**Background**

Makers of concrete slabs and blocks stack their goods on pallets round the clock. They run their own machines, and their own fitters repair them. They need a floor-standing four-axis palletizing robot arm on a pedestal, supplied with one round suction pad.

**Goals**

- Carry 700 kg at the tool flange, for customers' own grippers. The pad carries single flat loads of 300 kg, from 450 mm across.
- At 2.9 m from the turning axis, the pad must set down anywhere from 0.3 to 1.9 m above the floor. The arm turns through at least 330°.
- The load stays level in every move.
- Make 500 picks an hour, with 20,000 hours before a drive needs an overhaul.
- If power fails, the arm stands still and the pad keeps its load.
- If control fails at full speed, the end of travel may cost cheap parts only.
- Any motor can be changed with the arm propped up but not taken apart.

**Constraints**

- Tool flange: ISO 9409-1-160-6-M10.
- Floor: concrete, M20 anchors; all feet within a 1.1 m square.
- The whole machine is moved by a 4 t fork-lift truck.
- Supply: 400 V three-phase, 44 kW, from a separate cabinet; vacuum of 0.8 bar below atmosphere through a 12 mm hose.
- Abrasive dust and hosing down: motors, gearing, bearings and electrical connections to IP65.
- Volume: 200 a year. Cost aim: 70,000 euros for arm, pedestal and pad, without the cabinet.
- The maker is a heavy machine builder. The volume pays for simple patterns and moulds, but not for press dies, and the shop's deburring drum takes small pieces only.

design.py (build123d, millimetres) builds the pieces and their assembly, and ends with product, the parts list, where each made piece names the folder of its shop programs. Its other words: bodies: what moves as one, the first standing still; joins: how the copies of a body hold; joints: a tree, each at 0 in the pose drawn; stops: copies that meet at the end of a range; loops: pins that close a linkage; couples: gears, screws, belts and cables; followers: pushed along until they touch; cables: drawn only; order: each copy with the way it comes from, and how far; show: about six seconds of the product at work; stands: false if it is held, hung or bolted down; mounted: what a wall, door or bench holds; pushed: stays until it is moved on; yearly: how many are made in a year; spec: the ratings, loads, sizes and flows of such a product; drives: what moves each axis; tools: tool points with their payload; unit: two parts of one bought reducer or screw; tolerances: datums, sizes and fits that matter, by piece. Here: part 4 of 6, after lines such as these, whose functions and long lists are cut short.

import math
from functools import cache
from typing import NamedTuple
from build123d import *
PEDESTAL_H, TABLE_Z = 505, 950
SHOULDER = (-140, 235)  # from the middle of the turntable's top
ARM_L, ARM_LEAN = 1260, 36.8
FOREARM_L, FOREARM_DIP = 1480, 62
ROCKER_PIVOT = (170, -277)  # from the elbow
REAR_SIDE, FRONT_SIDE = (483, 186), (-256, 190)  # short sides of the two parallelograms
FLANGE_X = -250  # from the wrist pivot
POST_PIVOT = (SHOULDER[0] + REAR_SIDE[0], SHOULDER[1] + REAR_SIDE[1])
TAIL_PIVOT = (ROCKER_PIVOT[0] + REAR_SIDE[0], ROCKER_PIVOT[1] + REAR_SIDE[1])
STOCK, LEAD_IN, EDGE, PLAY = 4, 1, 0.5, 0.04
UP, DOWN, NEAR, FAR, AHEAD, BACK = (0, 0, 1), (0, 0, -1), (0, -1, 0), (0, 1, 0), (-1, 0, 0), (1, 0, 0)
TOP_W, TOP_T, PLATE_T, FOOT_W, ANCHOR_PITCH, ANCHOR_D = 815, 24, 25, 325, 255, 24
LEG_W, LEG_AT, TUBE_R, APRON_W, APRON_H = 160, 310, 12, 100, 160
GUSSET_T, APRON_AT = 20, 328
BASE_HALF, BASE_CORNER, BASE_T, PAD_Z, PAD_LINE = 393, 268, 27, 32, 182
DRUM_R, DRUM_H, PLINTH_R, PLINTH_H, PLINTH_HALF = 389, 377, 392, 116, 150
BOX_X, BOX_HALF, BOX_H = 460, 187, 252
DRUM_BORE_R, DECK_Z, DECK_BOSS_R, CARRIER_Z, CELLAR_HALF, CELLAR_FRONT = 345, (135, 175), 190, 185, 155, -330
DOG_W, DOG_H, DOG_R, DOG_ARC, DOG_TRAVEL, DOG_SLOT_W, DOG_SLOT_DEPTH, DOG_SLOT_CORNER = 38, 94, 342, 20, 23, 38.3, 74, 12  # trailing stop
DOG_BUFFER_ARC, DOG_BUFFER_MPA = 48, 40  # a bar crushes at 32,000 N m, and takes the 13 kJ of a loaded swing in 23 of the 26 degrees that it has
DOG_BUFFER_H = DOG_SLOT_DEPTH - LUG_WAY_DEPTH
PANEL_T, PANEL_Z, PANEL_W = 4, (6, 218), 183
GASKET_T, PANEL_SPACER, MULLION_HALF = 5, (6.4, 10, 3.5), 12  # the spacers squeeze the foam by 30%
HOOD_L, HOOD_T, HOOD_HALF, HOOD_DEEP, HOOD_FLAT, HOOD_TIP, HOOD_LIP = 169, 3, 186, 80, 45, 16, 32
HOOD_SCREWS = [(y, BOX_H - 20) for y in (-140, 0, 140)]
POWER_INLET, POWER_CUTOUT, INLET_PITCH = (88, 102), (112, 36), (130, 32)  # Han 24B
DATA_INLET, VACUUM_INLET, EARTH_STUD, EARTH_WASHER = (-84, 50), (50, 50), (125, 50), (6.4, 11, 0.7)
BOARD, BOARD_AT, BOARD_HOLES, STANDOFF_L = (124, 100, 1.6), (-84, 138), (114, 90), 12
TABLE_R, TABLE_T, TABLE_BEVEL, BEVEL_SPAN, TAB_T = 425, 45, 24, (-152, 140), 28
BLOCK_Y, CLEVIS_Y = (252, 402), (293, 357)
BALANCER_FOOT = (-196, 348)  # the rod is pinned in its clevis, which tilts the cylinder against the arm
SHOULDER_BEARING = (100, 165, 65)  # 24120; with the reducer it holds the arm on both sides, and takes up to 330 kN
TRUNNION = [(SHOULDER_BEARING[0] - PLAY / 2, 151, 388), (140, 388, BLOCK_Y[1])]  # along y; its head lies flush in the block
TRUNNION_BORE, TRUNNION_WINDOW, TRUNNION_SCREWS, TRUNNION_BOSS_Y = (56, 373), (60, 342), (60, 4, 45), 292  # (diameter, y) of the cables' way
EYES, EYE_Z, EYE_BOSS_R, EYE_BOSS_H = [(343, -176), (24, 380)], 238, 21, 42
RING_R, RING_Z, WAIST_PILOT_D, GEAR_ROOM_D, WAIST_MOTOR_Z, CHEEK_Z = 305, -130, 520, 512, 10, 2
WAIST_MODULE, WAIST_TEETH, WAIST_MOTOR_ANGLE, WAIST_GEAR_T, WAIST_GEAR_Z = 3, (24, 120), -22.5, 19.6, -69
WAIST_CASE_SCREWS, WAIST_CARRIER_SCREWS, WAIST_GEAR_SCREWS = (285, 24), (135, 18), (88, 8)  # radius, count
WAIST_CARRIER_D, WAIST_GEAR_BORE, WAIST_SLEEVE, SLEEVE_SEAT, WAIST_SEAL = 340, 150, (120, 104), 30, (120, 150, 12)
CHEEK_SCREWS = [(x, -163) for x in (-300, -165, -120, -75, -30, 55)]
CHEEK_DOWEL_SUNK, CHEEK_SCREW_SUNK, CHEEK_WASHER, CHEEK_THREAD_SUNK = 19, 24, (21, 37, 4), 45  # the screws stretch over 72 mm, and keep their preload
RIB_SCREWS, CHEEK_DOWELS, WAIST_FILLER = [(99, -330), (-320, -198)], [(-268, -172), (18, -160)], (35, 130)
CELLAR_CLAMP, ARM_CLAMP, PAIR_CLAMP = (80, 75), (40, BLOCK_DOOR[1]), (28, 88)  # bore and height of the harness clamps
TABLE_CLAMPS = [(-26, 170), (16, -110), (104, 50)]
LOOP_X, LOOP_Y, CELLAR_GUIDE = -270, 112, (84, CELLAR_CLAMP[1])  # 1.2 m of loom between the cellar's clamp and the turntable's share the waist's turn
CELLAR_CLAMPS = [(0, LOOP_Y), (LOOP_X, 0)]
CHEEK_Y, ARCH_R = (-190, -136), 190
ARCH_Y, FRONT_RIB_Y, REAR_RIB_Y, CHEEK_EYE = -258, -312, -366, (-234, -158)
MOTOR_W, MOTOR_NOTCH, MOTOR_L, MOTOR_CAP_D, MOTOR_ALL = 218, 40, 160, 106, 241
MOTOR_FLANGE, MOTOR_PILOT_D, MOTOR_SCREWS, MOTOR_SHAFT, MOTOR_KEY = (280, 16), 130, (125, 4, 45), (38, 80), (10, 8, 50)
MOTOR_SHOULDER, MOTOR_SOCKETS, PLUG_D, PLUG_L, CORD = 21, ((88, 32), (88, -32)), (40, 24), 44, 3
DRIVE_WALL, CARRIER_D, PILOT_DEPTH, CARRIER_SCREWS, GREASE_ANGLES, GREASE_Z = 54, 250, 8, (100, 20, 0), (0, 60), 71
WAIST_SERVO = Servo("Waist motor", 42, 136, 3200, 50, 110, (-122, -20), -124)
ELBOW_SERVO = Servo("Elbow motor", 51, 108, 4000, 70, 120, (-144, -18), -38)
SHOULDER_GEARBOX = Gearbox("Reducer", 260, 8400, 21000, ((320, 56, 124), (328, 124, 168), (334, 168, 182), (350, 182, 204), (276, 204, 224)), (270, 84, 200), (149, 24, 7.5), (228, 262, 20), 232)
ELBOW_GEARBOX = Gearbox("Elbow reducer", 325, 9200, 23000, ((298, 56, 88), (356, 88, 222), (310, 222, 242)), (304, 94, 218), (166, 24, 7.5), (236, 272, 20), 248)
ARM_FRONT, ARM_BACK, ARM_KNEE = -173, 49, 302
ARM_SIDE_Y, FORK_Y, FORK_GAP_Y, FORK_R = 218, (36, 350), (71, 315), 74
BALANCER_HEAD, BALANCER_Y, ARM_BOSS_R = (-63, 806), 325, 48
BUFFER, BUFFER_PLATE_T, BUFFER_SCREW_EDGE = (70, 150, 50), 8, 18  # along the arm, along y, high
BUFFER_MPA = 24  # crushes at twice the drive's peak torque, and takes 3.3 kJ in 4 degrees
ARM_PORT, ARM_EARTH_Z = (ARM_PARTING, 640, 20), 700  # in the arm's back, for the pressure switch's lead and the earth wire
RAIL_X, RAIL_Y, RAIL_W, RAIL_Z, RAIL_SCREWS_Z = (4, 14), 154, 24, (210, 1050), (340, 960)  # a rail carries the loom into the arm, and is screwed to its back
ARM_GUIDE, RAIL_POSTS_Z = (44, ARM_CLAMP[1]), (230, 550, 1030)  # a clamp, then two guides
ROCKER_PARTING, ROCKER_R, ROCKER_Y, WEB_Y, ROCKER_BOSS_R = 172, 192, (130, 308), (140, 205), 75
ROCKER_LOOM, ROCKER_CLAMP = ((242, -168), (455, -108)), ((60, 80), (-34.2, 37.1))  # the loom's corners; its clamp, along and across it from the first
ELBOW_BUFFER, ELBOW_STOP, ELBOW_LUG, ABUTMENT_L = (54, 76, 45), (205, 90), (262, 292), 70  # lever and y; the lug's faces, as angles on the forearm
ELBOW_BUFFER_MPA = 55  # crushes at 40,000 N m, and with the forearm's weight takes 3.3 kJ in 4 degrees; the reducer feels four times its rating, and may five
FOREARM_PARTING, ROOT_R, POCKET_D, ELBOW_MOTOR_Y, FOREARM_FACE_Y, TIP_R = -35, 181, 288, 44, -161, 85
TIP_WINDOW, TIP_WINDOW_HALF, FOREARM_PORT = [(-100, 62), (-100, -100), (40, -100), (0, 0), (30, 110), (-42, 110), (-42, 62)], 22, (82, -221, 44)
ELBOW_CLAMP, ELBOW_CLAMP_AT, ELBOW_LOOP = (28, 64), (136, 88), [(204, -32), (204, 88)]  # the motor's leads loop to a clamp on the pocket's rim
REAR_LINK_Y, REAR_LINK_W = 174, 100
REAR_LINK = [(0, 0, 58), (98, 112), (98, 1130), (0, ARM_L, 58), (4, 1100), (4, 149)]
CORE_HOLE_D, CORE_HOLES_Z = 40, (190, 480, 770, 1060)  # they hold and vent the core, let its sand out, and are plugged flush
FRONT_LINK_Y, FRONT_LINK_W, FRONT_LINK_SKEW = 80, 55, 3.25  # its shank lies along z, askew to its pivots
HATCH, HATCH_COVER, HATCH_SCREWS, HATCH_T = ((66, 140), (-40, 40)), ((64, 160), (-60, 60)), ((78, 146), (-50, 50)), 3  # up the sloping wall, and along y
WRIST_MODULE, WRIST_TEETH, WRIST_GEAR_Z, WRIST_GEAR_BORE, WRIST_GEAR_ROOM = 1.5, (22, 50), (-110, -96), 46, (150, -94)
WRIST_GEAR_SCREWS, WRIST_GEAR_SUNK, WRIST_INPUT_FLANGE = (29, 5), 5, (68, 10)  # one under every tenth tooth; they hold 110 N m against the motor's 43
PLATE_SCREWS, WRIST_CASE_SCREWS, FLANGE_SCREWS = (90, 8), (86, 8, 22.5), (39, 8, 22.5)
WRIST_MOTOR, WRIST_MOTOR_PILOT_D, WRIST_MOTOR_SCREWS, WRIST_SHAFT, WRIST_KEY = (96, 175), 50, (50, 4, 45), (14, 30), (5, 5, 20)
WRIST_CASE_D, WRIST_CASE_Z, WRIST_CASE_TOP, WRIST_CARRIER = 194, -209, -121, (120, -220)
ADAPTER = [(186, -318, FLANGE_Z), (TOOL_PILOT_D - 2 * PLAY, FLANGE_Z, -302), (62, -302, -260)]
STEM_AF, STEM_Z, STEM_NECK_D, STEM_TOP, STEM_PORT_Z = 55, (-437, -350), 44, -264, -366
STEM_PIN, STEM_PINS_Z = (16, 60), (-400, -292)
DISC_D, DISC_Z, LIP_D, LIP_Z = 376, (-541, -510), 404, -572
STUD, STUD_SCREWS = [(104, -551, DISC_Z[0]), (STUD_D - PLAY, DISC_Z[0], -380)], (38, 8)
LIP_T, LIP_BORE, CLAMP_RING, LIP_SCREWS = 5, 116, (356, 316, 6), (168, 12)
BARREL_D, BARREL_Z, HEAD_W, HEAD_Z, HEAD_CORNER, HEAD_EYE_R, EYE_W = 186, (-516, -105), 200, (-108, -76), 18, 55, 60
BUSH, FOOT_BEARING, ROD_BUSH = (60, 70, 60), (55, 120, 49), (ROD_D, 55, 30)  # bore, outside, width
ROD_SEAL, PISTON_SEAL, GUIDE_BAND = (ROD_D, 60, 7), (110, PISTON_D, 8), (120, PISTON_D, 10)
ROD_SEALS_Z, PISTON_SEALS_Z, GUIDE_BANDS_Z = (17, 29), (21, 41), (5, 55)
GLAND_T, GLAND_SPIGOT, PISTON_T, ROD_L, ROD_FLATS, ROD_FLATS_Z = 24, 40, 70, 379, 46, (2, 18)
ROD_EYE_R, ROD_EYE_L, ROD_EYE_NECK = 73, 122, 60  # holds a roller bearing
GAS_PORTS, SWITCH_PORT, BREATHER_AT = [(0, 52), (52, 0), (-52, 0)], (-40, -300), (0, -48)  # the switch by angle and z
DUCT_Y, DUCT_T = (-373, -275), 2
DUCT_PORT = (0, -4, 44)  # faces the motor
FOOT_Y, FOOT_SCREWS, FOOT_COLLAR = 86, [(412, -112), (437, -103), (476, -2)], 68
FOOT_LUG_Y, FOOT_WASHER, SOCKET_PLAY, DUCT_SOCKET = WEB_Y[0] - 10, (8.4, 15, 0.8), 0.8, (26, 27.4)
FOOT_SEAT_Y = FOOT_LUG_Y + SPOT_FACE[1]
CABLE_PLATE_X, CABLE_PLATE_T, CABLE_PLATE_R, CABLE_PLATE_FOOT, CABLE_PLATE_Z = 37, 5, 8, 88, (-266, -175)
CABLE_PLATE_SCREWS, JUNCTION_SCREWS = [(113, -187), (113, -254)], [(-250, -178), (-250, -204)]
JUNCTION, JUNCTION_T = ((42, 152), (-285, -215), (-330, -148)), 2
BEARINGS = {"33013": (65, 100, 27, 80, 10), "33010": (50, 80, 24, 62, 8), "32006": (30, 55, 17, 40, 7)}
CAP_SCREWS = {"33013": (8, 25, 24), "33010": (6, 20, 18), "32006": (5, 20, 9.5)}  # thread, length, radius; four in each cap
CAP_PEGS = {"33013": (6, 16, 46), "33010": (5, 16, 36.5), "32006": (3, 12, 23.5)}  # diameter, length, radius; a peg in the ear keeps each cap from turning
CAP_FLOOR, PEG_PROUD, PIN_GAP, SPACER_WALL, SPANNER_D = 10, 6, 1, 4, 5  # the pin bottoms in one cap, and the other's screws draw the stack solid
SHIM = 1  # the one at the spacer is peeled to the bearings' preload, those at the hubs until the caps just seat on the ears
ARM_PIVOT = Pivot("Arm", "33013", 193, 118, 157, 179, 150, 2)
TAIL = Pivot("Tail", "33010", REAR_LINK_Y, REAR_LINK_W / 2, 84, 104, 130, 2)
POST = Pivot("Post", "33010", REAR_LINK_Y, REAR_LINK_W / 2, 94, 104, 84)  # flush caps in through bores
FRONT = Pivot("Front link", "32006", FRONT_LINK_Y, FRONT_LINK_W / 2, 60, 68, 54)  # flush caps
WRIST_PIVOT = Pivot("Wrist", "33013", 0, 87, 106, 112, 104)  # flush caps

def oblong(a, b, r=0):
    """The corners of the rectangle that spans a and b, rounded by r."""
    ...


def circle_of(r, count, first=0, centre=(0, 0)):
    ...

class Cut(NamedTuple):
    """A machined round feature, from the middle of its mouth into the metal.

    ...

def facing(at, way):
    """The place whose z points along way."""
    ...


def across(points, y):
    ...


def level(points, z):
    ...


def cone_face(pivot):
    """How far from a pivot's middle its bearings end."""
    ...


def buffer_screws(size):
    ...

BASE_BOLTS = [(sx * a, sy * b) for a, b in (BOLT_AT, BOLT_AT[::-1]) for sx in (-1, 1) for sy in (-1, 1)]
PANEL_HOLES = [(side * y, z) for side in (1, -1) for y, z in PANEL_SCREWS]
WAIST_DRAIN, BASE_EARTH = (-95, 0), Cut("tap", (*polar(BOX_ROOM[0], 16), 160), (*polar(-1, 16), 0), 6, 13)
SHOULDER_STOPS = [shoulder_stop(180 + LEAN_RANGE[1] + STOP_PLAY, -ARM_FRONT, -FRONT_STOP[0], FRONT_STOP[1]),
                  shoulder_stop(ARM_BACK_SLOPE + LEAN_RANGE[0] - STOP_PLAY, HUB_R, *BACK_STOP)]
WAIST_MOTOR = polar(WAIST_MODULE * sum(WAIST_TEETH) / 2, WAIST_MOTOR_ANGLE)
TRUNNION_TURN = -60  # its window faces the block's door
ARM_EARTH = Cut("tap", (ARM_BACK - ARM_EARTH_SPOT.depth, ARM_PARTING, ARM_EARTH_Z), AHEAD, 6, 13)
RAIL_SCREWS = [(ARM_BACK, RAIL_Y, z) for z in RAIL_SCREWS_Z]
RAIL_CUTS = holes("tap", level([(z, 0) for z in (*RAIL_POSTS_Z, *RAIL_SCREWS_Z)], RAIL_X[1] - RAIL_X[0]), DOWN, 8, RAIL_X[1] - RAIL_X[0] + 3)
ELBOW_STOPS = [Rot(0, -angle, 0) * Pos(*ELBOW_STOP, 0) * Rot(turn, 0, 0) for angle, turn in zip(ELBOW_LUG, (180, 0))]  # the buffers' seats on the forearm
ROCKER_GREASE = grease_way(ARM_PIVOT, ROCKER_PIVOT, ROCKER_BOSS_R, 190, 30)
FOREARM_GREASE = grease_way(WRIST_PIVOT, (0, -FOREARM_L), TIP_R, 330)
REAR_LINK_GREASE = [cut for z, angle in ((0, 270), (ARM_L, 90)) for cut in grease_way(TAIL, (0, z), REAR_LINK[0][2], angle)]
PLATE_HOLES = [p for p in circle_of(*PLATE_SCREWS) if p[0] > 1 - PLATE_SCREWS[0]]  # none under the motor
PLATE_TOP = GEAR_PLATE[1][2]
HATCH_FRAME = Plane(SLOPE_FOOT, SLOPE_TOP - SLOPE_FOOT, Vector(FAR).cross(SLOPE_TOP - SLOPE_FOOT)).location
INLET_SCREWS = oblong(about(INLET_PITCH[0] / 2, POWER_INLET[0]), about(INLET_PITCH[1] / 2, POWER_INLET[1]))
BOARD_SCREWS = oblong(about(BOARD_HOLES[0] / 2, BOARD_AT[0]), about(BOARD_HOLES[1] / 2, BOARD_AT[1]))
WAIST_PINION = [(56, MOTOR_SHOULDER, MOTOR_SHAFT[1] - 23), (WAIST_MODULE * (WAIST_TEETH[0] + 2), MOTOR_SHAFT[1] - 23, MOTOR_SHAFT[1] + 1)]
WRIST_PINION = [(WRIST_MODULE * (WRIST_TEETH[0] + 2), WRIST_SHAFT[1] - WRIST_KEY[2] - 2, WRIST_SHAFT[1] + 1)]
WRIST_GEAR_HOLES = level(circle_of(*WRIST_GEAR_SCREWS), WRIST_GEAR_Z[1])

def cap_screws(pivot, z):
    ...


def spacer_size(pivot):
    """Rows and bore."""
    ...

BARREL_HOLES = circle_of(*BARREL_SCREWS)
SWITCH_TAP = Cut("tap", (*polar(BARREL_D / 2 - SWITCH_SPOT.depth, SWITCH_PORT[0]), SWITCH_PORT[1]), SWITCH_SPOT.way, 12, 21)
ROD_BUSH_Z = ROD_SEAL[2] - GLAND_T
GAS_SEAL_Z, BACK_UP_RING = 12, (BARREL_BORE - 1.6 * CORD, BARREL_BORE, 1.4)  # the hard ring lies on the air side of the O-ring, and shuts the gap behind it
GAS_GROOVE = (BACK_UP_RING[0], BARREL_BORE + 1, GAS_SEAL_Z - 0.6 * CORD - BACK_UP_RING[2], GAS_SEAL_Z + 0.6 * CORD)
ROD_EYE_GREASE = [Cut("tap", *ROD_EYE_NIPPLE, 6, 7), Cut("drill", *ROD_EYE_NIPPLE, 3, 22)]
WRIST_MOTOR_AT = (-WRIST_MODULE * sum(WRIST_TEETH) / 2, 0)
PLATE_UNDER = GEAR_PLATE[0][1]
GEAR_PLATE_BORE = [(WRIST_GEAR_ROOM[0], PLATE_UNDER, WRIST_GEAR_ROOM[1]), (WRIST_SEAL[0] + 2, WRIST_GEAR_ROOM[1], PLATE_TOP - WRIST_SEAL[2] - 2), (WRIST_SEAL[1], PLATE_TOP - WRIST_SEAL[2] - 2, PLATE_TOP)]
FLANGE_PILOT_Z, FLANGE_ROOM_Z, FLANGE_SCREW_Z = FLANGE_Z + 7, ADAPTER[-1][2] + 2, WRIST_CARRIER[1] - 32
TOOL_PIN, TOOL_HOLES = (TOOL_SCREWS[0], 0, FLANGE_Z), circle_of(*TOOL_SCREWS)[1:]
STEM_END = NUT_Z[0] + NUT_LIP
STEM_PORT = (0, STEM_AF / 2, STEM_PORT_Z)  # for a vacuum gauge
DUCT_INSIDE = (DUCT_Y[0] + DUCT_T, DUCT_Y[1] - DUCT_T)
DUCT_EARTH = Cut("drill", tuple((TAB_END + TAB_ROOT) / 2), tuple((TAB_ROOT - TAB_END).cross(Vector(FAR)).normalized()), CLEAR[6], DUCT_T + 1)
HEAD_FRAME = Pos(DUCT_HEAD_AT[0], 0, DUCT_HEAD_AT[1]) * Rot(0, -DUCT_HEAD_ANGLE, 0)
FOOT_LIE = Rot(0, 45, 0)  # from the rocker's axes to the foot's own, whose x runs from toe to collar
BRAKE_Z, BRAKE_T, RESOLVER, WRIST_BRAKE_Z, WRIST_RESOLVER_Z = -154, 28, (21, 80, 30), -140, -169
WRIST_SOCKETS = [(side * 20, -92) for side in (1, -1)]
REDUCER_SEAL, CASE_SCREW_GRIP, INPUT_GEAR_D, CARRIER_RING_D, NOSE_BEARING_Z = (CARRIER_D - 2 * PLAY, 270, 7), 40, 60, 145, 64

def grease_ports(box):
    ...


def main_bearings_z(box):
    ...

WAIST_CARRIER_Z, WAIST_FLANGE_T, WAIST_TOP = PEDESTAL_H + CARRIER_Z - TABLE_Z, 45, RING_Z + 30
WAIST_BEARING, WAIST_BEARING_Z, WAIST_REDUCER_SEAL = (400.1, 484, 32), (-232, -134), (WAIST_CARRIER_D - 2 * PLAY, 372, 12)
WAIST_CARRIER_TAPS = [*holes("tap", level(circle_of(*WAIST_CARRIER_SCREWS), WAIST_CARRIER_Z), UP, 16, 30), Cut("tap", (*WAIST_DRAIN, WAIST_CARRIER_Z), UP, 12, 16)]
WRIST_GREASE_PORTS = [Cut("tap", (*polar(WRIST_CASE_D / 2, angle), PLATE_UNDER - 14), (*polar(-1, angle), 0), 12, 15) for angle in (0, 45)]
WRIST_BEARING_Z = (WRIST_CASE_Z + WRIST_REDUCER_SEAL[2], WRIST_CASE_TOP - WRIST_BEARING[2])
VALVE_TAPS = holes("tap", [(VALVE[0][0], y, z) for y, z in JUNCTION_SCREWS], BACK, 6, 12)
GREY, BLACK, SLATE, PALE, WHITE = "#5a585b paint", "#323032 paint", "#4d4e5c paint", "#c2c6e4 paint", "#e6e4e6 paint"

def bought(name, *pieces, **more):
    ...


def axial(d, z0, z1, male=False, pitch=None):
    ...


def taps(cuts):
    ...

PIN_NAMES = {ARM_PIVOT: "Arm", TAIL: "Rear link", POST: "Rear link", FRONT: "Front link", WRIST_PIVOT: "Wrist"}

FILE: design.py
bought("lifting eye bolt DIN 580 M20", "Lifting eye", finish="#c9cce8 paint", material="steel", grams=450, threads=[axial(20, -30, 0, True)])
for piece, sizes, mpa, grams in (("Buffer", BUFFER, BUFFER_MPA, 160), ("Elbow buffer", ELBOW_BUFFER, ELBOW_BUFFER_MPA, 115)):
    sold_as = "crush buffer {}x{}x{} of aluminium honeycomb on a steel plate, {} MPa over 16 mm".format(*sizes, mpa)
    bought(sold_as, piece, finish=BLACK, material="aluminium", grams=grams)
    bought(sold_as, f"{piece} plate", finish="blackened steel", material="steel", grams=round(sizes[0] * sizes[1] / 16))
bought("flush grease nipple DIN 3405 A M6", "Grease nipple", finish="zinc steel", material="steel", grams=2, threads=[axial(6, -5, 0, True)])
for piece, hole in (("Trunnion grommet", "56"), ("Duct grommet", "44"), ("Arm grommet", "20")):
    bought(f"push-in cable grommet for a {hole} mm hole", piece, finish="black rubber", material="rubber EPDM", grams=4)
for piece, sizes in (("Cellar loom clamp", CELLAR_CLAMP), ("Arm loom clamp", ARM_CLAMP), ("Motor loom clamp", PAIR_CLAMP), ("Elbow loom clamp", ELBOW_CLAMP)):
    bought(f"cable clamp {sizes[0]} mm with slit rubber insert, on an M8 post", piece, finish="zinc steel", material="steel", grams=100 + sizes[0], threads=[axial(8, -10, 0, True)])
for piece, sizes in (("Cellar loom guide", CELLAR_GUIDE), ("Arm loom guide", ARM_GUIDE)):
    bought(f"sliding cable guide {sizes[0]} mm with smooth polyamide insert, on an M8 post", piece, finish="zinc steel", material="steel", grams=100 + sizes[0], threads=[axial(8, -10, 0, True)])
bought("rubber sleeve 56x60, cut to fit", "Window liner", finish="black rubber", material="rubber EPDM", grams=11)
for piece, sizes, grams in (("Rocker cable clamp", "44x71x20", 55), ("Junction cable clamp", "58x46x15", 42), ("Forearm cable clamp", "44x28", 42)):
    bought(f"slit rubber cable clamp {sizes}", piece, finish="black rubber", material="rubber EPDM", grams=grams)
bought("slit multi-cable seal 80x25, IP65", "Cellar cable seal", finish="black rubber", material="rubber EPDM", grams=120)
bought("flush push-in plug for a 40 mm hole", "Core plug", finish=GREY, material="rubber EPDM", grams=9)
bought("slit rubber cable clamp 56x60x16", "Wrist cable clamp", finish="black rubber", material="rubber EPDM", grams=55)
bought(f"crush bar 38x62x286 of aluminium honeycomb, {DOG_BUFFER_MPA} MPa over 55% of its length", "Dog buffer", finish="aluminium", material="aluminium", grams=390)
bought("sealed heavy-duty bush 60x70x60, PTFE fabric on steel, for 300 MPa", "Eye bush", finish="steel", material="steel", grams=450)
bought("PTFE-lined wrapped bush 50x55x30", "Rod bush", finish="bronze", material="bronze", grams=95)
bought("polyurethane U-cup rod seal 50x60x7, 400 bar", "Rod seal", finish="black rubber", material="TPU", grams=6)
bought("endless back-up ring 145.2x150x1.4, polyurethane 95 Shore A, 400 bar", "Back-up ring", finish="black rubber", material="TPU", grams=2)
bought("press-in rod wiper 50x60x7", "Rod wiper", finish="black rubber", material="TPU", grams=8)
bought("polyurethane U-cup piston seal 125x110x8, 400 bar", "Piston seal", finish="black rubber", material="TPU", grams=18)
bought("guide strip 10x2.5, bronze-filled PTFE, cut to half a turn", "Piston guide band", finish="bronze", material="PTFE", grams=14)
bought("pressure gauge 0 to 250 bar, 40 mm, with captive sealing ring", "Pressure gauge", finish="steel", material="brass", grams=90, threads=[axial(12, -10, 0, True)])
bought("pressure switch 24 V, opens under 90 bar, IP67, with captive sealing ring", "Pressure switch", finish="steel", material="steel", grams=60, threads=[axial(12, -10, 0, True)])
bought("burst plug 200 bar with captive sealing ring", "Burst plug", finish="steel", material="steel", grams=30, threads=[axial(12, -10, 0, True)])
bought("screw-in membrane breather M12, IP67", "Breather", finish="steel", material="stainless steel 304", grams=20, threads=[axial(12, -10, 0, True)])
bought("nitrogen charging valve with captive sealing ring", "Charging valve", finish="steel", material="steel", grams=50, threads=[axial(12, -10, 0, True)])
bought("rotary push-in union for 12 mm hose", "Rotary union", finish="brass", material="brass", grams=70, threads=[axial(12, -10, 0, True)])
bought("3/2 vacuum solenoid valve 24 V 2 W with check valve and vacuum switch, IP67; holds without power, vents the pad with it", "Vacuum valve", finish="aluminium", material="aluminium", grams=220, threads=taps(VALVE_TAPS))
bought("Han 24B bulkhead connector, modular, 690 V 100 A", "Power connector", finish=GREY, material="aluminium", grams=420)
bought("keyed data socket 17-pole, M20 shank", "Data socket", finish="nickel", material="brass", grams=70, threads=[axial(20, -18, 0, True, 1.5)])
bought("push-in bulkhead for 12 mm hose, M20 shank", "Vacuum bulkhead", finish="nickel", material="brass", grams=60, threads=[axial(20, -18, 0, True, 1.5)])
bought("lock nut M20x1.5", "Bulkhead nut", finish="nickel", material="brass", grams=12, threads=[axial(20, 0, 5, pitch=1.5)])


# ======== Where the links stand

ON_BASE, ON_COLUMN = Pos(0, 0, PEDESTAL_H), Pos(0, 0, TABLE_Z)
ON_CHEEK = ON_COLUMN * Pos(SHOULDER[0], 0, SHOULDER[1])
ON_ARM = ON_CHEEK * Rot(0, -ARM_LEAN, 0)
AT_FORK = ON_ARM * Pos(0, 0, ARM_L)
ON_ROCKER = Pos(AT_FORK.position) * Pos(-ROCKER_PIVOT[0], 0, -ROCKER_PIVOT[1])
ON_FOREARM = ON_ROCKER * Rot(0, 90 - FOREARM_DIP, 0)
ON_WRIST = Pos((ON_FOREARM * Pos(0, 0, -FOREARM_L)).position)
ON_FLANGE = ON_WRIST * Pos(FLANGE_X, 0, 0)

AT_POST, AT_TAIL = ON_COLUMN * Pos(POST_PIVOT[0], 0, POST_PIVOT[1]), ON_ROCKER * Pos(TAIL_PIVOT[0], 0, TAIL_PIVOT[1])
AT_NOSE, AT_EAR = (frame * Pos(FRONT_SIDE[0], 0, FRONT_SIDE[1]) for frame in (ON_ROCKER, ON_WRIST))
AT_UPPER_PIN, AT_LOWER_PIN = ON_ARM * Pos(BALANCER_HEAD[0], 0, BALANCER_HEAD[1]), ON_COLUMN * Pos(BALANCER_FOOT[0], 0, BALANCER_FOOT[1])
BALANCER_LINE = AT_UPPER_PIN.position - AT_LOWER_PIN.position
ON_BARREL = Pos(AT_UPPER_PIN.position) * Pos(0, BALANCER_Y, 0) * Rot(0, math.degrees(math.atan2(BALANCER_LINE.X, BALANCER_LINE.Z)), 0)
ON_ROD_EYE, ON_GLAND = ON_BARREL * Pos(0, 0, -BALANCER_LINE.length), ON_BARREL * Pos(0, 0, BARREL_Z[0])
ON_PANEL = ON_BASE * Plane.YZ.offset(BOX_X + PANEL_SPACER[2]).location
ON_DUCT_HEAD = ON_ROCKER * HEAD_FRAME
ON_REAR_LINK, ON_FRONT_LINK = AT_POST * Rot(0, -ARM_LEAN, 0), AT_NOSE * Rot(0, 90 - FOREARM_DIP - FRONT_LINK_SKEW, 0)
AT_ARM_PORT, AT_DUCT_EARTH = ON_ARM * facing((ARM_BACK, *ARM_PORT[:2]), BACK), ON_ROCKER * facing(DUCT_EARTH.at, -Vector(DUCT_EARTH.way))
ON_RAIL = ON_ARM * Plane((RAIL_X[1], RAIL_Y, 0), UP, AHEAD).location
LOOM_ENTRY, LOOM_EXIT = (Vector(p) for p in across(ROCKER_LOOM, ROCKER_PARTING))
IN_ROCKER_WAY = ON_ROCKER * Plane(LOOM_ENTRY, LOOM_EXIT - LOOM_ENTRY, (LOOM_EXIT - LOOM_ENTRY).cross(Vector(FAR))).location
AT_JUNCTION_ENTRY = ON_FOREARM * Plane((0, 0, JUNCTION[2][1]), UP, FAR).location
AT_FOREARM_PORT = ON_FOREARM * Plane(*across([FOREARM_PORT[:2]], FOREARM_FACE_Y - CABLE_PLATE_T), NEAR, UP).location
ALONG_Y, FLIP = Rot(-90, 0, 0), Rot(180, 0, 0)
ON_WAIST_MOTOR = ON_COLUMN * Pos(*WAIST_MOTOR, WAIST_MOTOR_Z) * FLIP
ON_SHOULDER_MOTOR = ON_CHEEK * Pos(0, CHEEK_Y[0], 0) * ALONG_Y
ON_ELBOW_MOTOR = ON_FOREARM * Pos(0, ELBOW_MOTOR_Y, 0) * ALONG_Y * Rot(0, 0, -90)
ON_WRIST_MOTOR = ON_FLANGE * Pos(*WRIST_MOTOR_AT, PLATE_TOP) * FLIP


# ======== Order of assembly. Each step also notes the place and the body of its copies

PLACES, BODIES, JOINS = {}, {"base": []}, []


def copies(piece, body, *places):
    names = [f"{piece}-{len(PLACES.get(piece, [])) + k + 1}" for k in range(len(places))]
    PLACES.setdefault(piece, []).extend(places)
    BODIES.setdefault(body, []).extend(names)
    return names


def way_of(frame, way=UP):
    return (frame * Pos(way)).position - frame.position


def put(names, way=UP, travel=150, join=None):
    """A step; join: (copy, kind) fastens its first copy."""
    if join:
        JOINS.append([names[0], *join])
    return {"put": names, "from": list(way), "travel": travel}


def fit(piece, body, place, way=UP, travel=150, join=None):
    """One copy, which comes from way in its own frame."""
    return put(copies(piece, body, place), way_of(place, way), travel, join)


def hardware(piece, name, body, frame, points, way, travel=120):
    """Standard parts at points of a frame, with their heads towards way. Cap screws are of class 12.9, and are tightened by torque."""
    bought(name, piece)
    return put(copies(piece, body, *(frame * facing(p, way) for p in points)), way_of(frame, way), travel)


def o_ring(d, body, frame, z, way=UP):
    piece = f"O-ring {d}x{CORD}"
    bought(f"ORING {d}x{CORD}", piece, material="rubber NBR")
    return fit(piece, body, frame * Pos(0, 0, z), way)


def group(name, steps, way=UP, travel=400, path=None):
    """What is built on the bench, and the step that fits it."""
    return [{"group": name, "steps": steps}, {"put": ["@" + name], "path": path} if path else put(["@" + name], way, travel)]


def pedestal():
    steps = [fit("Top plate", "base", Pos(0, 0, PEDESTAL_H - TOP_T))]
    quarters = [Rot(0, 0, 90 * k) for k in range(4)]
    for k, quarter in enumerate(quarters, 1):
        corner = quarter * Pos(LEG_AT, LEG_AT, 0)
        steps += [fit("Leg", "base", corner * Pos(0, 0, PLATE_T), DOWN, join=("Top plate-1", "weld")), fit("Foot plate", "base", corner, DOWN, join=(f"Leg-{k}", "weld"))]
        for side in quarters:
            steps.append(fit("Gusset", "base", corner * side * Pos(LEG_W / 2, GUSSET_T / 2, PLATE_T) * Rot(90, 0, 0), BACK, 40, (f"Leg-{k}", "weld")))
            JOINS.append([steps[-1]["put"][0], f"Foot plate-{k}", "weld"])
    for k, quarter in enumerate(quarters, 1):
        steps.append(fit("Apron", "base", quarter * Pos(0, APRON_AT, PEDESTAL_H - TOP_T - APRON_H / 2), FAR))
        JOINS.extend([f"Apron-{k}", other, "weld"] for other in ("Top plate-1", f"Leg-{k}", f"Leg-{k % 4 + 1}"))
    return steps


def main_motor(servo, body, rotor, frame, turn=0):
    """A main motor with its key and O-ring, on the bench."""
    shaft = frame * Rot(0, 0, turn)
    unit = copies(f"{servo.name} stator", body, frame) + copies(f"{servo.name} rotor", rotor, shaft)
    unit += copies(f"{servo.name} brake", body, frame * Pos(0, 0, BRAKE_Z)) + copies(f"{servo.name} resolver", body, frame * Pos(0, 0, -220))
    return [put(unit), fit("Motor key", rotor, shaft, BACK), o_ring(125, body, frame, 5)]


def motor_screws(body, frame):
    return hardware("Motor screw", "ISO4762 M12x35", body, frame, level(circle_of(*MOTOR_SCREWS), -MOTOR_FLANGE[1]), DOWN)


def plug_places(frame, turns):
    return [frame * Pos(*at, -MOTOR_L) * Rot(0, 0, turn) * FLIP for at, turn in zip(MOTOR_SOCKETS, turns)]


WAIST_PLUGS, SHOULDER_PLUGS, ELBOW_PLUGS = plug_places(ON_WAIST_MOTOR, (-70, -110)), plug_places(ON_SHOULDER_MOTOR, (80, 50)), plug_places(ON_ELBOW_MOTOR, (0, 0))
WRIST_PLUGS = [ON_WRIST_MOTOR * facing((WRIST_MOTOR[0] / 2, *at), BACK) for at in WRIST_SOCKETS]


def plugs(pieces, body, places):
    return [fit(piece, body, place, travel=40) for piece, place in zip(pieces, places)]


def reducer(box, case_body, case_frame, carrier_body, carrier_frame):
    """The reducer of shoulder or elbow, screwed to the casting that holds its case."""
    unit = copies(f"{box.name} case", case_body, case_frame) + copies(f"{box.name} carrier", carrier_body, carrier_frame)
    unit += copies(f"{box.name} seal", case_body, case_frame * Pos(0, 0, main_bearings_z(box)[0] - 1) * FLIP)
    unit += copies(f"{box.name} cycloid discs", case_body, case_frame) + copies(f"{box.name} hold flange", carrier_body, carrier_frame)
    unit += copies(f"{box.name} main bearing", case_body, *(case_frame * Pos(0, 0, z) for z in main_bearings_z(box)))
    bench = [put(unit), o_ring(box.case[-1][0] - 5, case_body, case_frame, box.seat + 5), o_ring(CARRIER_RING_D, carrier_body, carrier_frame, DRIVE_WALL - PILOT_DEPTH + 0.4 * CORD, DOWN),
             *grease_plugs(case_body, case_frame, grease_ports(box))]
    return [*group(f"{case_body} reducer", bench, NEAR), hardware("Case screw", "ISO4762 M12x60", case_body, case_frame, level(circle_of(*box.screws), box.seat - CASE_SCREW_GRIP), DOWN)]


def buffers(piece, size, body, frame, stops):
    steps = []
    for seat in (frame * stop for stop in stops):
        plate, pad = copies(f"{piece} plate", body, seat) + copies(piece, body, seat)
        steps += [put([plate, pad], way_of(seat), 40, (pad, "glue")),
                  hardware("Buffer screw", "ISO4762 M10x25", body, seat, level(buffer_screws(size), BUFFER_PLATE_T), UP)]
    return steps


def mouth_of(frame, cut):
    """The place of what is screwed into a hole."""
    return frame * facing(cut.at, -Vector(cut.way))


def nipples(body, frame, cuts):
    return [fit("Grease nipple", body, mouth_of(frame, cut), travel=20) for cut in cuts if cut.kind == "tap"]


def grease_plugs(body, frame, ports):
    return [hardware("Grease plug", "ISO4026 M12x10", body, frame, [Vector(port.at) + Vector(port.way) * 0.25], -Vector(port.way)) for port in ports]


def coaxial_drive(name, servo, box, body, frame):
    """Carrier screws, then the motor with the reducer's input gear."""
    rotor = f"{name} rotor"
    return [hardware("Carrier screw", "ISO4762 M16x50", body, frame, level(circle_of(*CARRIER_SCREWS), 17), DOWN),
            *group(f"{name} motor", [*main_motor(servo, body, rotor, frame), fit(f"{box.name} input gear", rotor, frame),
                                     hardware("Input gear screw, thread lock", "ISO4762 M12x45", rotor, frame, [(0, 0, 100)], UP)], NEAR),
            motor_screws(body, frame)]


def bearing_pair(pivot, frame, boss, boss_body, fork_body):
    """A dummy pin keeps spacer and shim in line until the pin pushes it out."""
    steps, seal_w = [], BEARINGS[pivot.bearing][4]
    for side in (ALONG_Y, ALONG_Y * FLIP):
        middle = frame * Pos(0, pivot.y, 0) * side
        place = middle * Pos(0, 0, cone_face(pivot))
        steps += [put(copies(f"Bearing {pivot.bearing} cup", boss_body, place) + copies(f"Bearing {pivot.bearing} cone", fork_body, place), way_of(middle), join=(boss, "press")),
                  fit(f"Bearing {pivot.bearing} seal", boss_body, middle * Pos(0, 0, pivot.boss - seal_w), join=(boss, "press"))]
        if side is ALONG_Y:
            steps += [fit(f"{PIN_NAMES[pivot]} spacer", fork_body, middle, DOWN, 250),
                      fit(f"Bearing {pivot.bearing} shim", fork_body, middle * Pos(0, 0, spacer_size(pivot)[0][0][1] - SHIM), DOWN)]
    return steps


def fork_middle(pivot, frame):
    return frame * Pos(0, pivot.y, 0) * ALONG_Y * Rot(0, 0, 90)


def cap_pegs(pivot, frame, body, fork):
    """They are pressed into the bare casting, with an anvil between its ears."""
    (d, length, r), middle = CAP_PEGS[pivot.bearing], fork_middle(pivot, frame)
    steps = [hardware(f"Cap peg {d}", f"ISO2338 {d}x{length}", body, side, [(r, 0, pivot.seat + PEG_PROUD - length)], UP, 40) for side in (middle * FLIP, middle)]
    JOINS.extend([step["put"][0], fork, "press"] for step in steps)
    return steps


def pin_and_caps(pivot, frame, body, fork):
    """The caps go into the ears with retaining compound."""
    (m, length, _), middle = CAP_SCREWS[pivot.bearing], fork_middle(pivot, frame)
    steps = [fit(f"{PIN_NAMES[pivot]} pin", body, middle * Pos(0, 0, -PIN_GAP / 2), travel=400)]
    for side in (middle * FLIP, middle):
        cap = fit(f"{pivot.name} cap", body, side, travel=80, join=(fork, "glue"))
        steps += [fit(f"Bearing {pivot.bearing} shim", body, side * Pos(0, 0, cone_face(pivot))), cap,
                  hardware(f"Cap screw M{m}, thread lock", f"ISO10642 M{m}x{length}", body, side, cap_screws(pivot, pivot.face), UP, 60)]
        if pivot.cover:
            steps.append(fit(f"{pivot.name} cap cover", body, side * Pos(0, 0, pivot.face), travel=30, join=(cap["put"][0], "glue")))
    return steps


def waist():
    """The cheek is first lined up on a mandrel through the trunnion's seat, and its pin holes are reamed with the column's; then it is bedded in flange sealant."""
    base = [fit("Base", "base", ON_BASE), fit("Waist sleeve", "base", ON_COLUMN, travel=300, join=("Base-1", "glue"))]
    base.append(fit("Cellar cable seal", "base", ON_BASE, AHEAD, 40, ("Base-1", "press")))
    slot = ON_BASE * Pos(0, 0, DRUM_H - DOG_SLOT_DEPTH)
    base += [put(copies("Dog buffer", "base", slot * Pos(0, 0, DOG_BUFFER_H / 2) * turn), join=("Base-1", "glue")) for turn in (FLIP, Rot())]
    base.append(fit("Stop dog", "stop dog", slot))
    unit = copies("Waist reducer case", "column", ON_COLUMN) + copies("Waist reducer carrier", "base", ON_COLUMN) + copies("Waist reducer input", "waist input", ON_COLUMN)
    unit += copies("Waist main bearing", "column", *(ON_COLUMN * Pos(0, 0, z) for z in WAIST_BEARING_Z)) + copies("Waist reducer seal", "column", ON_COLUMN * Pos(0, 0, WAIST_BEARING_Z[0] - 2) * FLIP)
    gearing = [put(unit), o_ring(515, "column", ON_COLUMN, RING_Z + 12), o_ring(119.5, "base", ON_COLUMN, WAIST_CARRIER_Z + 12, DOWN), *grease_plugs("base", ON_COLUMN, WAIST_CARRIER_TAPS[-1:]),
               fit("Waist gear", "waist input", ON_COLUMN * Pos(0, 0, WAIST_GEAR_Z)),
               hardware("Waist gear screw, thread lock", "ISO4762 M8x25", "waist input", ON_COLUMN, level(circle_of(*WAIST_GEAR_SCREWS), WAIST_GEAR_Z + WAIST_GEAR_T - 9), UP)]
    column = [fit("Column", "column", ON_COLUMN), *cap_pegs(POST, AT_POST, "column", "Column-1"), *buffers("Buffer", BUFFER, "column", ON_COLUMN, SHOULDER_STOPS),
              fit("Waist sleeve seal", "column", ON_COLUMN * Pos(0, 0, -WAIST_SEAL[2] - 6), join=("Column-1", "press")),
              *grease_plugs("column", ON_COLUMN, [Cut("tap", (*WAIST_FILLER, 0), DOWN, 12)]),
              hardware("Cheek dowel", "ISO2338 16x40", "column", ON_COLUMN, level(CHEEK_DOWELS[:1], CHEEK_Z - CHEEK_DOWEL_SUNK), UP),
              fit("Cheek diamond pin", "column", ON_COLUMN * Pos(*CHEEK_DOWELS[1], CHEEK_Z - CHEEK_DOWEL_SUNK), join=("Column-1", "press")), fit("Motor cheek", "column", ON_CHEEK, travel=600),
              hardware("Dowel plug, thread lock", "ISO4026 M20x16", "column", ON_COLUMN, level(CHEEK_DOWELS, -TABLE_T), DOWN),  # no pin can drop onto the gears
              put(copies("Cheek washer", "column", *(ON_COLUMN * facing(p, DOWN) for p in level(CHEEK_SCREWS, CHEEK_SCREW_SUNK - TABLE_T))), DOWN),
              hardware("Cheek screw", "ISO4762 M20x110", "column", ON_COLUMN, level(CHEEK_SCREWS, CHEEK_SCREW_SUNK - CHEEK_WASHER[2] - TABLE_T), DOWN),
              hardware("Rib screw", "ISO4762 M12x50", "column", ON_COLUMN, level(RIB_SCREWS, 17 - TABLE_T), DOWN),
              *group("waist reducer", gearing, DOWN), hardware("Waist case screw", "ISO4762 M16x70", "column", ON_COLUMN, level(circle_of(*WAIST_CASE_SCREWS), RING_Z - WAIST_FLANGE_T), DOWN),
              *(fit(piece, "column", ON_COLUMN * Pos(at) * Rot(0, 0, turn)) for piece, at, turn in zip(("Arm loom clamp", "Motor loom clamp", "Motor loom clamp"), TABLE_CLAMPS, (90, 90, 17))),
              put(copies("Lifting eye", "column", *(ON_COLUMN * Pos(p) for p in level([*EYES, (CHEEK_EYE[0] + SHOULDER[0], CHEEK_EYE[1])], EYE_Z))))]
    JOINS.append(["Cheek dowel-1", "Column-1", "press"])
    return [*base, *group("column", column), hardware("Waist carrier screw", "ISO4762 M16x70", "base", ON_BASE, level(circle_of(*WAIST_CARRIER_SCREWS), DECK_Z[0] + STOCK), DOWN),
            *(fit(piece, "base", ON_BASE * Pos(*at, DECK_Z[0]) * Rot(0, 0, turn) * FLIP, travel=40) for piece, at, turn in zip(("Cellar loom clamp", "Cellar loom guide"), CELLAR_CLAMPS, (0, 90)))]


def base_bolts():
    """Each comes in from the side, under the turntable's rim."""
    bought("ISO4017 M24x55", "Base bolt")
    return [{"put": copies("Base bolt", "base", ON_BASE * Pos(x, y, PAD_Z - 2)), "path": [[0, 0, 100], [x / 2, y / 2, 0]]} for x, y in BASE_BOLTS]


def waist_motor():
    turn = 180 - WAIST_MOTOR_ANGLE  # a tooth of the pinion points at the waist axis
    shaft, end = ON_WAIST_MOTOR * Rot(0, 0, turn), WAIST_PINION[-1][2]
    bench = [*main_motor(WAIST_SERVO, "column", "waist rotor", ON_WAIST_MOTOR, turn), fit("Waist pinion", "waist rotor", shaft), fit("Pinion washer", "waist rotor", shaft * Pos(0, 0, end)),
             hardware("Pinion screw, thread lock", "ISO4762 M12x30", "waist rotor", shaft, [(0, 0, end + 5)], UP)]
    return [*group("waist motor", bench, travel=600), motor_screws("column", ON_WAIST_MOTOR), *plugs(("Angled power plug", "Angled resolver plug"), "column", WAIST_PLUGS)]


def shoulder():
    seat = ON_CHEEK * Pos(0, ARM_SIDE_Y - SHOULDER_BEARING[2], 0) * ALONG_Y
    trunnion = ON_CHEEK * Rot(0, -TRUNNION_TURN, 0) * ALONG_Y
    arm = [fit("Lower arm", "lower arm", ON_ARM), *cap_pegs(ARM_PIVOT, AT_FORK, "lower arm", "Lower arm-1"),
           *reducer(SHOULDER_GEARBOX, "lower arm", ON_ARM * Pos(0, CHEEK_Y[0], 0) * ALONG_Y, "column", ON_SHOULDER_MOTOR),
           put(copies("Shoulder bearing outer ring", "lower arm", seat) + copies("Shoulder bearing inner ring", "column", seat), FAR, join=("Lower arm-1", "glue")),
           fit("Arm grommet", "lower arm", AT_ARM_PORT * Pos(0, 0, -10), travel=30, join=("Lower arm-1", "press")), fit("Earth lock washer", "lower arm", mouth_of(ON_ARM, ARM_EARTH), travel=30),
           hardware("Arm earth screw", "ISO7380 M6x10", "lower arm", mouth_of(ON_ARM, ARM_EARTH), [(0, 0, EARTH_WASHER[2])], UP)]
    posts = zip(("Arm loom clamp", "Arm loom guide", "Arm loom guide"), RAIL_CUTS)
    rail = [fit("Loom rail", "lower arm", ON_RAIL), *(fit(piece, "lower arm", ON_RAIL * Pos(cut.at), travel=30) for piece, cut in posts)]
    arm += [*group("loom rail", rail, way_of(ON_ARM), ARM_L), hardware("Rail screw, thread lock", "ISO10642 M8x45", "lower arm", ON_ARM, RAIL_SCREWS, BACK)]
    lined = [fit("Trunnion", "column", trunnion), fit("Window liner", "column", trunnion, BACK, 60, ("Trunnion-1", "glue")),
             fit("Trunnion grommet", "column", trunnion * Pos(0, 0, TRUNNION[0][1] + 10) * FLIP, travel=30, join=("Trunnion-1", "press"))]
    return [*group("lower arm", arm, path=[[0, PILOT_DEPTH + 1, 0], [0, 0, 600]]), *group("trunnion", lined, FAR, 300),
            hardware("Trunnion screw, thread lock", "ISO4762 M8x16", "column", trunnion, level(circle_of(*TRUNNION_SCREWS), BLOCK_Y[1] - 9), UP)]


def elbow():
    forearm = [fit("Forearm", "forearm", ON_FOREARM), *bearing_pair(WRIST_PIVOT, ON_WRIST, "Forearm-1", "forearm", "wrist"), *nipples("forearm", ON_FOREARM, FOREARM_GREASE),
               *buffers("Elbow buffer", ELBOW_BUFFER, "forearm", ON_FOREARM, ELBOW_STOPS)]
    return [*group("forearm", forearm, NEAR), *coaxial_drive("elbow", ELBOW_SERVO, ELBOW_GEARBOX, "forearm", ON_ELBOW_MOTOR), *plugs(("Power plug", "Resolver plug"), "forearm", ELBOW_PLUGS)]


def rocker():
    return [fit("Rocker", "rocker", ON_ROCKER), *cap_pegs(TAIL, AT_TAIL, "rocker", "Rocker-1"), *cap_pegs(FRONT, AT_NOSE, "rocker", "Rocker-1"),
            *bearing_pair(ARM_PIVOT, AT_FORK, "Rocker-1", "rocker", "lower arm"), *nipples("rocker", ON_ROCKER, ROCKER_GREASE),
            *reducer(ELBOW_GEARBOX, "rocker", ON_ROCKER * Pos(0, ELBOW_MOTOR_Y, 0) * ALONG_Y, "forearm", ON_ELBOW_MOTOR)]


def rear_link():
    core_holes = [ON_REAR_LINK * facing((REAR_LINK[-1][0], REAR_LINK_Y, z), BACK) for z in CORE_HOLES_Z]
    return [fit("Rear link", "rear link", ON_REAR_LINK), *(fit("Core plug", "rear link", hole, DOWN, 30, ("Rear link-1", "press")) for hole in core_holes),
            *nipples("rear link", ON_REAR_LINK, REAR_LINK_GREASE),
            *bearing_pair(POST, AT_POST, "Rear link-1", "rear link", "column"), *bearing_pair(TAIL, AT_TAIL, "Rear link-1", "rear link", "rocker")]


def wrist():
    motor, end = ON_WRIST_MOTOR, WRIST_PINION[0][2]
    bench = [put(copies("Wrist motor stator", "wrist", motor) + copies("Wrist motor rotor", "flange rotor", motor)
                 + copies("Wrist motor brake", "wrist", motor * Pos(0, 0, WRIST_BRAKE_Z)) + copies("Wrist motor resolver", "wrist", motor * Pos(0, 0, WRIST_RESOLVER_Z))),
             o_ring(45, "wrist", motor, 4), fit("Wrist motor key", "flange rotor", motor, BACK), fit("Wrist pinion", "flange rotor", motor), fit("Wrist pinion washer", "flange rotor", motor * Pos(0, 0, end)),
             hardware("Wrist pinion screw, thread lock", "ISO4762 M5x12", "flange rotor", motor, [(0, 0, end + 2)], UP)]
    plate = [fit("Gear plate", "wrist", ON_FLANGE), fit("Wrist sleeve seal", "wrist", ON_FLANGE * Pos(0, 0, GEAR_PLATE_BORE[2][1]), join=("Gear plate-1", "press")), *group("wrist motor", bench),
             hardware("Wrist motor screw", "ISO4762 M6x16", "wrist", motor, level(circle_of(*WRIST_MOTOR_SCREWS), -10), DOWN)]
    bearings, gear = [ON_FLANGE * Pos(0, 0, z) for z in WRIST_BEARING_Z], ON_FLANGE * Rot(0, 0, 180 / WRIST_TEETH[1])
    unit = copies("Wrist reducer case", "wrist", ON_FLANGE) + copies("Wrist reducer carrier", "flange", ON_FLANGE) + copies("Wrist reducer input", "flange input", gear)
    unit += copies("Wrist main bearing", "wrist", *bearings) + copies("Wrist reducer seal", "wrist", bearings[0] * FLIP)
    gearing = [put(unit), fit("Wrist gear", "flange input", gear),
               hardware("Wrist gear screw, thread lock", "ISO4762 M4x16", "flange input", gear * Pos(0, 0, -WRIST_GEAR_SUNK), WRIST_GEAR_HOLES, UP),
               o_ring(145, "wrist", ON_FLANGE, PLATE_UNDER + PILOT_DEPTH / 2), o_ring(39.5, "flange", ON_FLANGE, WRIST_CARRIER[1] + 5, DOWN), *grease_plugs("wrist", ON_FLANGE, WRIST_GREASE_PORTS)]
    flange = [fit("Tool flange", "flange", ON_FLANGE), fit("Wrist sleeve", "flange", ON_FLANGE, join=("Tool flange-1", "glue"))]
    return [fit("Wrist housing", "wrist", ON_WRIST), *cap_pegs(WRIST_PIVOT, ON_WRIST, "wrist", "Wrist housing-1"), *cap_pegs(FRONT, AT_EAR, "wrist", "Wrist housing-1"),
            *group("gear plate", plate, DOWN), hardware("Gear plate screw", "ISO4762 M10x90", "wrist", ON_FLANGE, level(PLATE_HOLES, PLATE_UNDER + 17), DOWN),
            *group("wrist reducer", gearing, DOWN), hardware("Wrist case screw", "ISO4762 M10x45", "wrist", ON_FLANGE, level(circle_of(*WRIST_CASE_SCREWS), WRIST_CASE_Z + 11), DOWN),
            *group("tool flange", flange, DOWN), hardware("Flange screw", "ISO4762 M10x50", "flange", ON_FLANGE, level(circle_of(*FLANGE_SCREWS), FLANGE_SCREW_Z), DOWN)]


def wrist_leads():
    """The leads come down the forearm, and are plugged in and clamped through the hatch."""
    cover = ON_WRIST * HATCH_FRAME
    lift, away = list(way_of(cover) * 30), [[0, 0, 100], [0, -400, 0]]
    leads = [{"put": copies(piece, "wrist", place), "path": [[20, 0, 0], [25, 0, 42], list(way_of(cover) * 110), *away]} for piece, place in zip(("Wrist power plug", "Resolver plug"), WRIST_PLUGS)]
    closing = [fit("Wrist cover", "wrist", cover), hardware("Wrist cover screw", "ISO7380 M6x12", "wrist", cover, level(oblong(*HATCH_SCREWS), HATCH_T), UP)]
    return [*leads, fit("Wrist cable clamp", "wrist", ON_WRIST, travel=250, join=("Wrist housing-1", "glue")), *({"put": step["put"], "path": [lift, *away]} for step in closing)]

def balancer():
    """Piston and eye go onto the rod with thread lock, and are tightened to 1,200 N m against its flats. Both pins go in with thread lock too."""
    rod, bearing = ON_ROD_EYE * Pos(0, 0, ROD_EYE_L), ON_ROD_EYE * Pos(0, -FOOT_BEARING[2] / 2, 0) * ALONG_Y
    head = rod * Pos(0, 0, ROD_L)
    piston = [fit("Balancer rod", "balancer rod", rod), fit("Balancer piston", "balancer rod", head), *(fit("Piston seal", "balancer rod", head * Pos(0, 0, z)) for z in PISTON_SEALS_Z),
              *(fit("Piston guide band", "balancer rod", head * Pos(0, 0, z) * Rot(0, 0, turn), BACK) for z in GUIDE_BANDS_Z for turn in (0, 180))]
    gland = [fit("Balancer gland", "balancer", ON_GLAND), fit("Back-up ring", "balancer", ON_GLAND * Pos(0, 0, GAS_GROOVE[2])), o_ring(145, "balancer", ON_GLAND, GAS_SEAL_Z),
             *(fit("Rod seal", "balancer", ON_GLAND * Pos(0, 0, z + ROD_SEAL[2]) * FLIP, DOWN) for z in ROD_SEALS_Z),
             *(fit(piece, "balancer", ON_GLAND * Pos(0, 0, z), DOWN, join=("Balancer gland-1", "press")) for piece, z in (("Rod bush", ROD_BUSH_Z), ("Rod wiper", -GLAND_T)))]
    return [fit("Balancer barrel", "balancer", ON_BARREL), *group("piston", piston, way_of(ON_BARREL), 600), *group("gland", gland, way_of(ON_BARREL, DOWN)),
            hardware("Gland screw", "ISO4762 M10x40", "balancer", ON_GLAND, level(BARREL_HOLES, -GLAND_T), DOWN), fit("Rod eye", "balancer rod", ON_ROD_EYE * FLIP),
            *(fit(piece, "balancer", ON_GLAND * Pos(*port, -GLAND_T) * FLIP, travel=14) for piece, port in zip(("Pressure gauge", "Charging valve", "Burst plug"), GAS_PORTS)),
            fit("Pressure switch", "balancer", mouth_of(ON_BARREL, SWITCH_TAP), travel=30),
            fit("Balancer head", "balancer", ON_BARREL), hardware("Head screw", "ISO4762 M10x35", "balancer", ON_BARREL, level(BARREL_HOLES, HEAD_Z[1] - 11), UP),
            fit("Breather", "balancer", ON_BARREL * Pos(*BREATHER_AT, HEAD_Z[1]), travel=30),
            fit("Eye bush", "balancer", ON_BARREL * Pos(0, -BUSH[2] / 2, 0) * ALONG_Y, join=("Balancer head-1", "press")),
            put(copies("Foot bearing outer ring", "balancer rod", bearing) + copies("Foot bearing inner ring", "column", bearing), NEAR, join=("Rod eye-1", "press")),
            *nipples("balancer rod", ON_ROD_EYE * FLIP, ROD_EYE_GREASE)]


def cable_bridge():
    side = ON_ROCKER * Rot(90, 0, 0)
    duct = [fit("Duct inner side", "rocker", side * Pos(0, 0, -DUCT_Y[1])), fit("Duct roof", "rocker", ON_ROCKER, NEAR), fit("Duct floor", "rocker", ON_ROCKER, NEAR),
            fit("Duct outer side", "rocker", side * Pos(0, 0, -DUCT_INSIDE[0])), fit("Duct head", "rocker", ON_DUCT_HEAD, BACK, join=("Duct inner side-1", "weld")),
            fit("Bridge tube", "rocker", ON_DUCT_HEAD, FAR, join=("Duct head-1", "weld")),
            put(copies("Bridge foot", "rocker", ON_ROCKER * FOOT_LIE.inverse()), way_of(ON_DUCT_HEAD, DOWN), join=("Bridge tube-1", "weld"))]
    JOINS.extend([f"Duct {a} side-1", f"Duct {b}-1", "weld"] for a in ("inner", "outer") for b in ("roof", "floor"))  # TIG seams, here and all round each socket
    box = [fit("Junction box", "forearm", ON_FOREARM), fit("Vacuum valve", "forearm", ON_FOREARM, FAR),
           fit("Junction cable clamp", "forearm", AT_JUNCTION_ENTRY, BACK, 30, ("Junction box-1", "press"))]
    clamp = fit("Rocker cable clamp", "rocker", IN_ROCKER_WAY, join=("Rocker-1", "glue"))
    return [{"put": clamp["put"], "path": [list(way_of(IN_ROCKER_WAY, AHEAD) * 70), [0, 0, -115], [300, 0, -60]]},
            fit("Elbow loom clamp", "forearm", ON_FOREARM * Plane(*across([ELBOW_CLAMP_AT], FOREARM_FACE_Y), BACK, NEAR).location, travel=40),
            *group("cable bridge", duct, NEAR), put(copies("Foot lock washer", "rocker", *(ON_ROCKER * facing(p, NEAR) for p in across(FOOT_SCREWS, FOOT_SEAT_Y))), NEAR),
            hardware("Foot screw, thread lock", "ISO4762 M8x20", "rocker", ON_ROCKER, across(FOOT_SCREWS, FOOT_SEAT_Y - FOOT_WASHER[2]), NEAR),
            hardware("Earth screw", "ISO7380 M6x16", "rocker", AT_DUCT_EARTH, [(0, 0, -DUCT_T)], DOWN, 20), fit("Earth lock washer", "rocker", AT_DUCT_EARTH, travel=30),
            hardware("Earth nut", "ISO4032 M6", "rocker", AT_DUCT_EARTH, [(0, 0, EARTH_WASHER[2])], UP, 30),
            fit("Duct grommet", "rocker", ON_ROCKER * facing(*across([DUCT_PORT[:2]], DUCT_INSIDE[1]), FAR), travel=30, join=("Duct inner side-1", "press")),
            fit("Cable plate", "forearm", ON_FOREARM, DOWN),
            fit("Forearm cable clamp", "forearm", AT_FOREARM_PORT, BACK, 40, ("Forearm-1", "press")),
            hardware("Cable plate screw, thread lock", "ISO4762 M8x16", "forearm", ON_FOREARM, across(CABLE_PLATE_SCREWS, FOREARM_FACE_Y - CABLE_PLATE_T), NEAR),
            *group("junction box", box, way_of(ON_FOREARM, BACK), 100),
            hardware("Cover screw", "ISO7380 M6x16", "forearm", ON_FOREARM, [(CABLE_PLATE_X, y, z) for y, z in JUNCTION_SCREWS], AHEAD)]


def connector_box():
    outside = ON_PANEL * Pos(0, 0, PANEL_T)
    power = [fit("Power panel", "base", ON_PANEL), fit("Power connector", "base", outside * Pos(POWER_INLET)),
             hardware("Connector screw", "ISO4762 M4x10", "base", outside, level(INLET_SCREWS, 5), UP), hardware("Earth screw", "ISO7380 M6x16", "base", outside, level([EARTH_STUD], 0), UP),
             fit("Earth lock washer", "base", ON_PANEL * Pos(EARTH_STUD) * FLIP), hardware("Earth nut", "ISO4032 M6", "base", ON_PANEL, level([EARTH_STUD], -EARTH_WASHER[2]), DOWN),
             fit("Vacuum bulkhead", "base", outside * Pos(VACUUM_INLET)), fit("Bulkhead nut", "base", ON_PANEL * Pos(VACUUM_INLET) * FLIP)]
    data = [fit("Data panel", "base", ON_PANEL), hardware("Standoff", f"STANDOFF M3x{STANDOFF_L}", "base", outside, level(BOARD_SCREWS, 0), DOWN),
            fit("Data socket", "base", outside * Pos(DATA_INLET)), fit("Bulkhead nut", "base", ON_PANEL * Pos(DATA_INLET) * FLIP), fit("Resolver board", "base", ON_BOARD),
            hardware("Board screw", "ISO4762 M3x6", "base", outside, level(BOARD_SCREWS, -STANDOFF_L - BOARD[2]), DOWN)]
    JOINS.extend([f"Standoff-{k}", "Data panel-1", "press"] for k in range(1, 5))
    face = ON_PANEL * Pos(0, 0, -PANEL_SPACER[2])
    earth = mouth_of(ON_BASE, BASE_EARTH)
    return [fit("Earth lock washer", "base", earth, travel=30), hardware("Base earth screw", "ISO7380 M6x10", "base", earth, [(0, 0, EARTH_WASHER[2])], UP),
            fit("Panel gasket", "base", face), put(copies("Panel spacer", "base", *(face * Pos(p) for p in PANEL_HOLES)), BACK),
            *group("power panel", power, BACK), *group("data panel", data, BACK),
            hardware("Cover screw", "ISO7380 M6x16", "base", outside, level(PANEL_HOLES, 0), UP), fit("Hood", "base", ON_BASE * Pos(BOX_X, 0, BOX_H), BACK),
            hardware("Hood screw", "ISO7380 M6x12", "base", ON_BASE, [(BOX_X + HOOD_T, y, z) for y, z in HOOD_SCREWS], BACK)]


def suction_pad():
    """Pins, screws and threads along the air way go in with a locking sealant."""
    JOINS.append(["Tool pin-1", "Tool adapter-1", "press"])
    lower_pin, upper_pin = (ON_FLANGE * Plane((0, 0, z), UP, NEAR).location for z in STEM_PINS_Z)
    adapter = [fit("Tool adapter", "flange", ON_FLANGE), fit("Pad stem", "flange", ON_FLANGE, DOWN, join=("Tool adapter-1", "glue")),
               fit("Stem pin", "flange", upper_pin, join=("Pad stem-1", "press")), fit("Rotary union", "flange", ON_FLANGE * Pos(0, 0, STEM_TOP)),
               hardware("Tool pin", "ISO2338 10x20", "flange", ON_FLANGE * Pos(0, 0, -10), [TOOL_PIN], UP), hardware("Port plug", "ISO4026 M20x10", "flange", ON_FLANGE, [STEM_PORT], FAR),
               o_ring(35.5, "flange", ON_FLANGE, STEM_END + 0.6 * CORD, DOWN), fit("Stem nut", "flange", ON_FLANGE * Rot(0, 0, 30), DOWN)]
    pad = [fit("Pad disc", "flange", ON_FLANGE), fit("Pad stud", "flange", ON_FLANGE, DOWN, 200),
           hardware("Stud screw, thread lock", "ISO10642 M10x30", "flange", ON_FLANGE, level(circle_of(*STUD_SCREWS), STUD[0][1]), DOWN),
           fit("Pad hub", "flange", ON_FLANGE, join=("Pad disc-1", "glue")), fit("Suction cup", "flange", ON_FLANGE, DOWN, join=("Pad disc-1", "glue")),
           fit("Clamp ring", "flange", ON_FLANGE * Pos(0, 0, CLAMP_Z), DOWN), hardware("Lip screw", "ISO10642 M6x25", "flange", ON_FLANGE, level(circle_of(*LIP_SCREWS), CLAMP_Z), DOWN)]
    return [*group("tool adapter", adapter, DOWN, 120), hardware("Tool screw, thread lock", "ISO10642 M10x25", "flange", ON_FLANGE, level(TOOL_HOLES, ADAPTER[0][1]), DOWN),
            *group("pad", pad, DOWN, 100), fit("Stem pin", "flange", lower_pin, join=("Pad stud-1", "press"))]


ON_BOARD = ON_PANEL * Pos(*BOARD_AT, PANEL_T - STANDOFF_L) * Rot(0, 180, 0)
CLAMP_Z = DISC_Z[0] - LIP_T - CLAMP_RING[2]
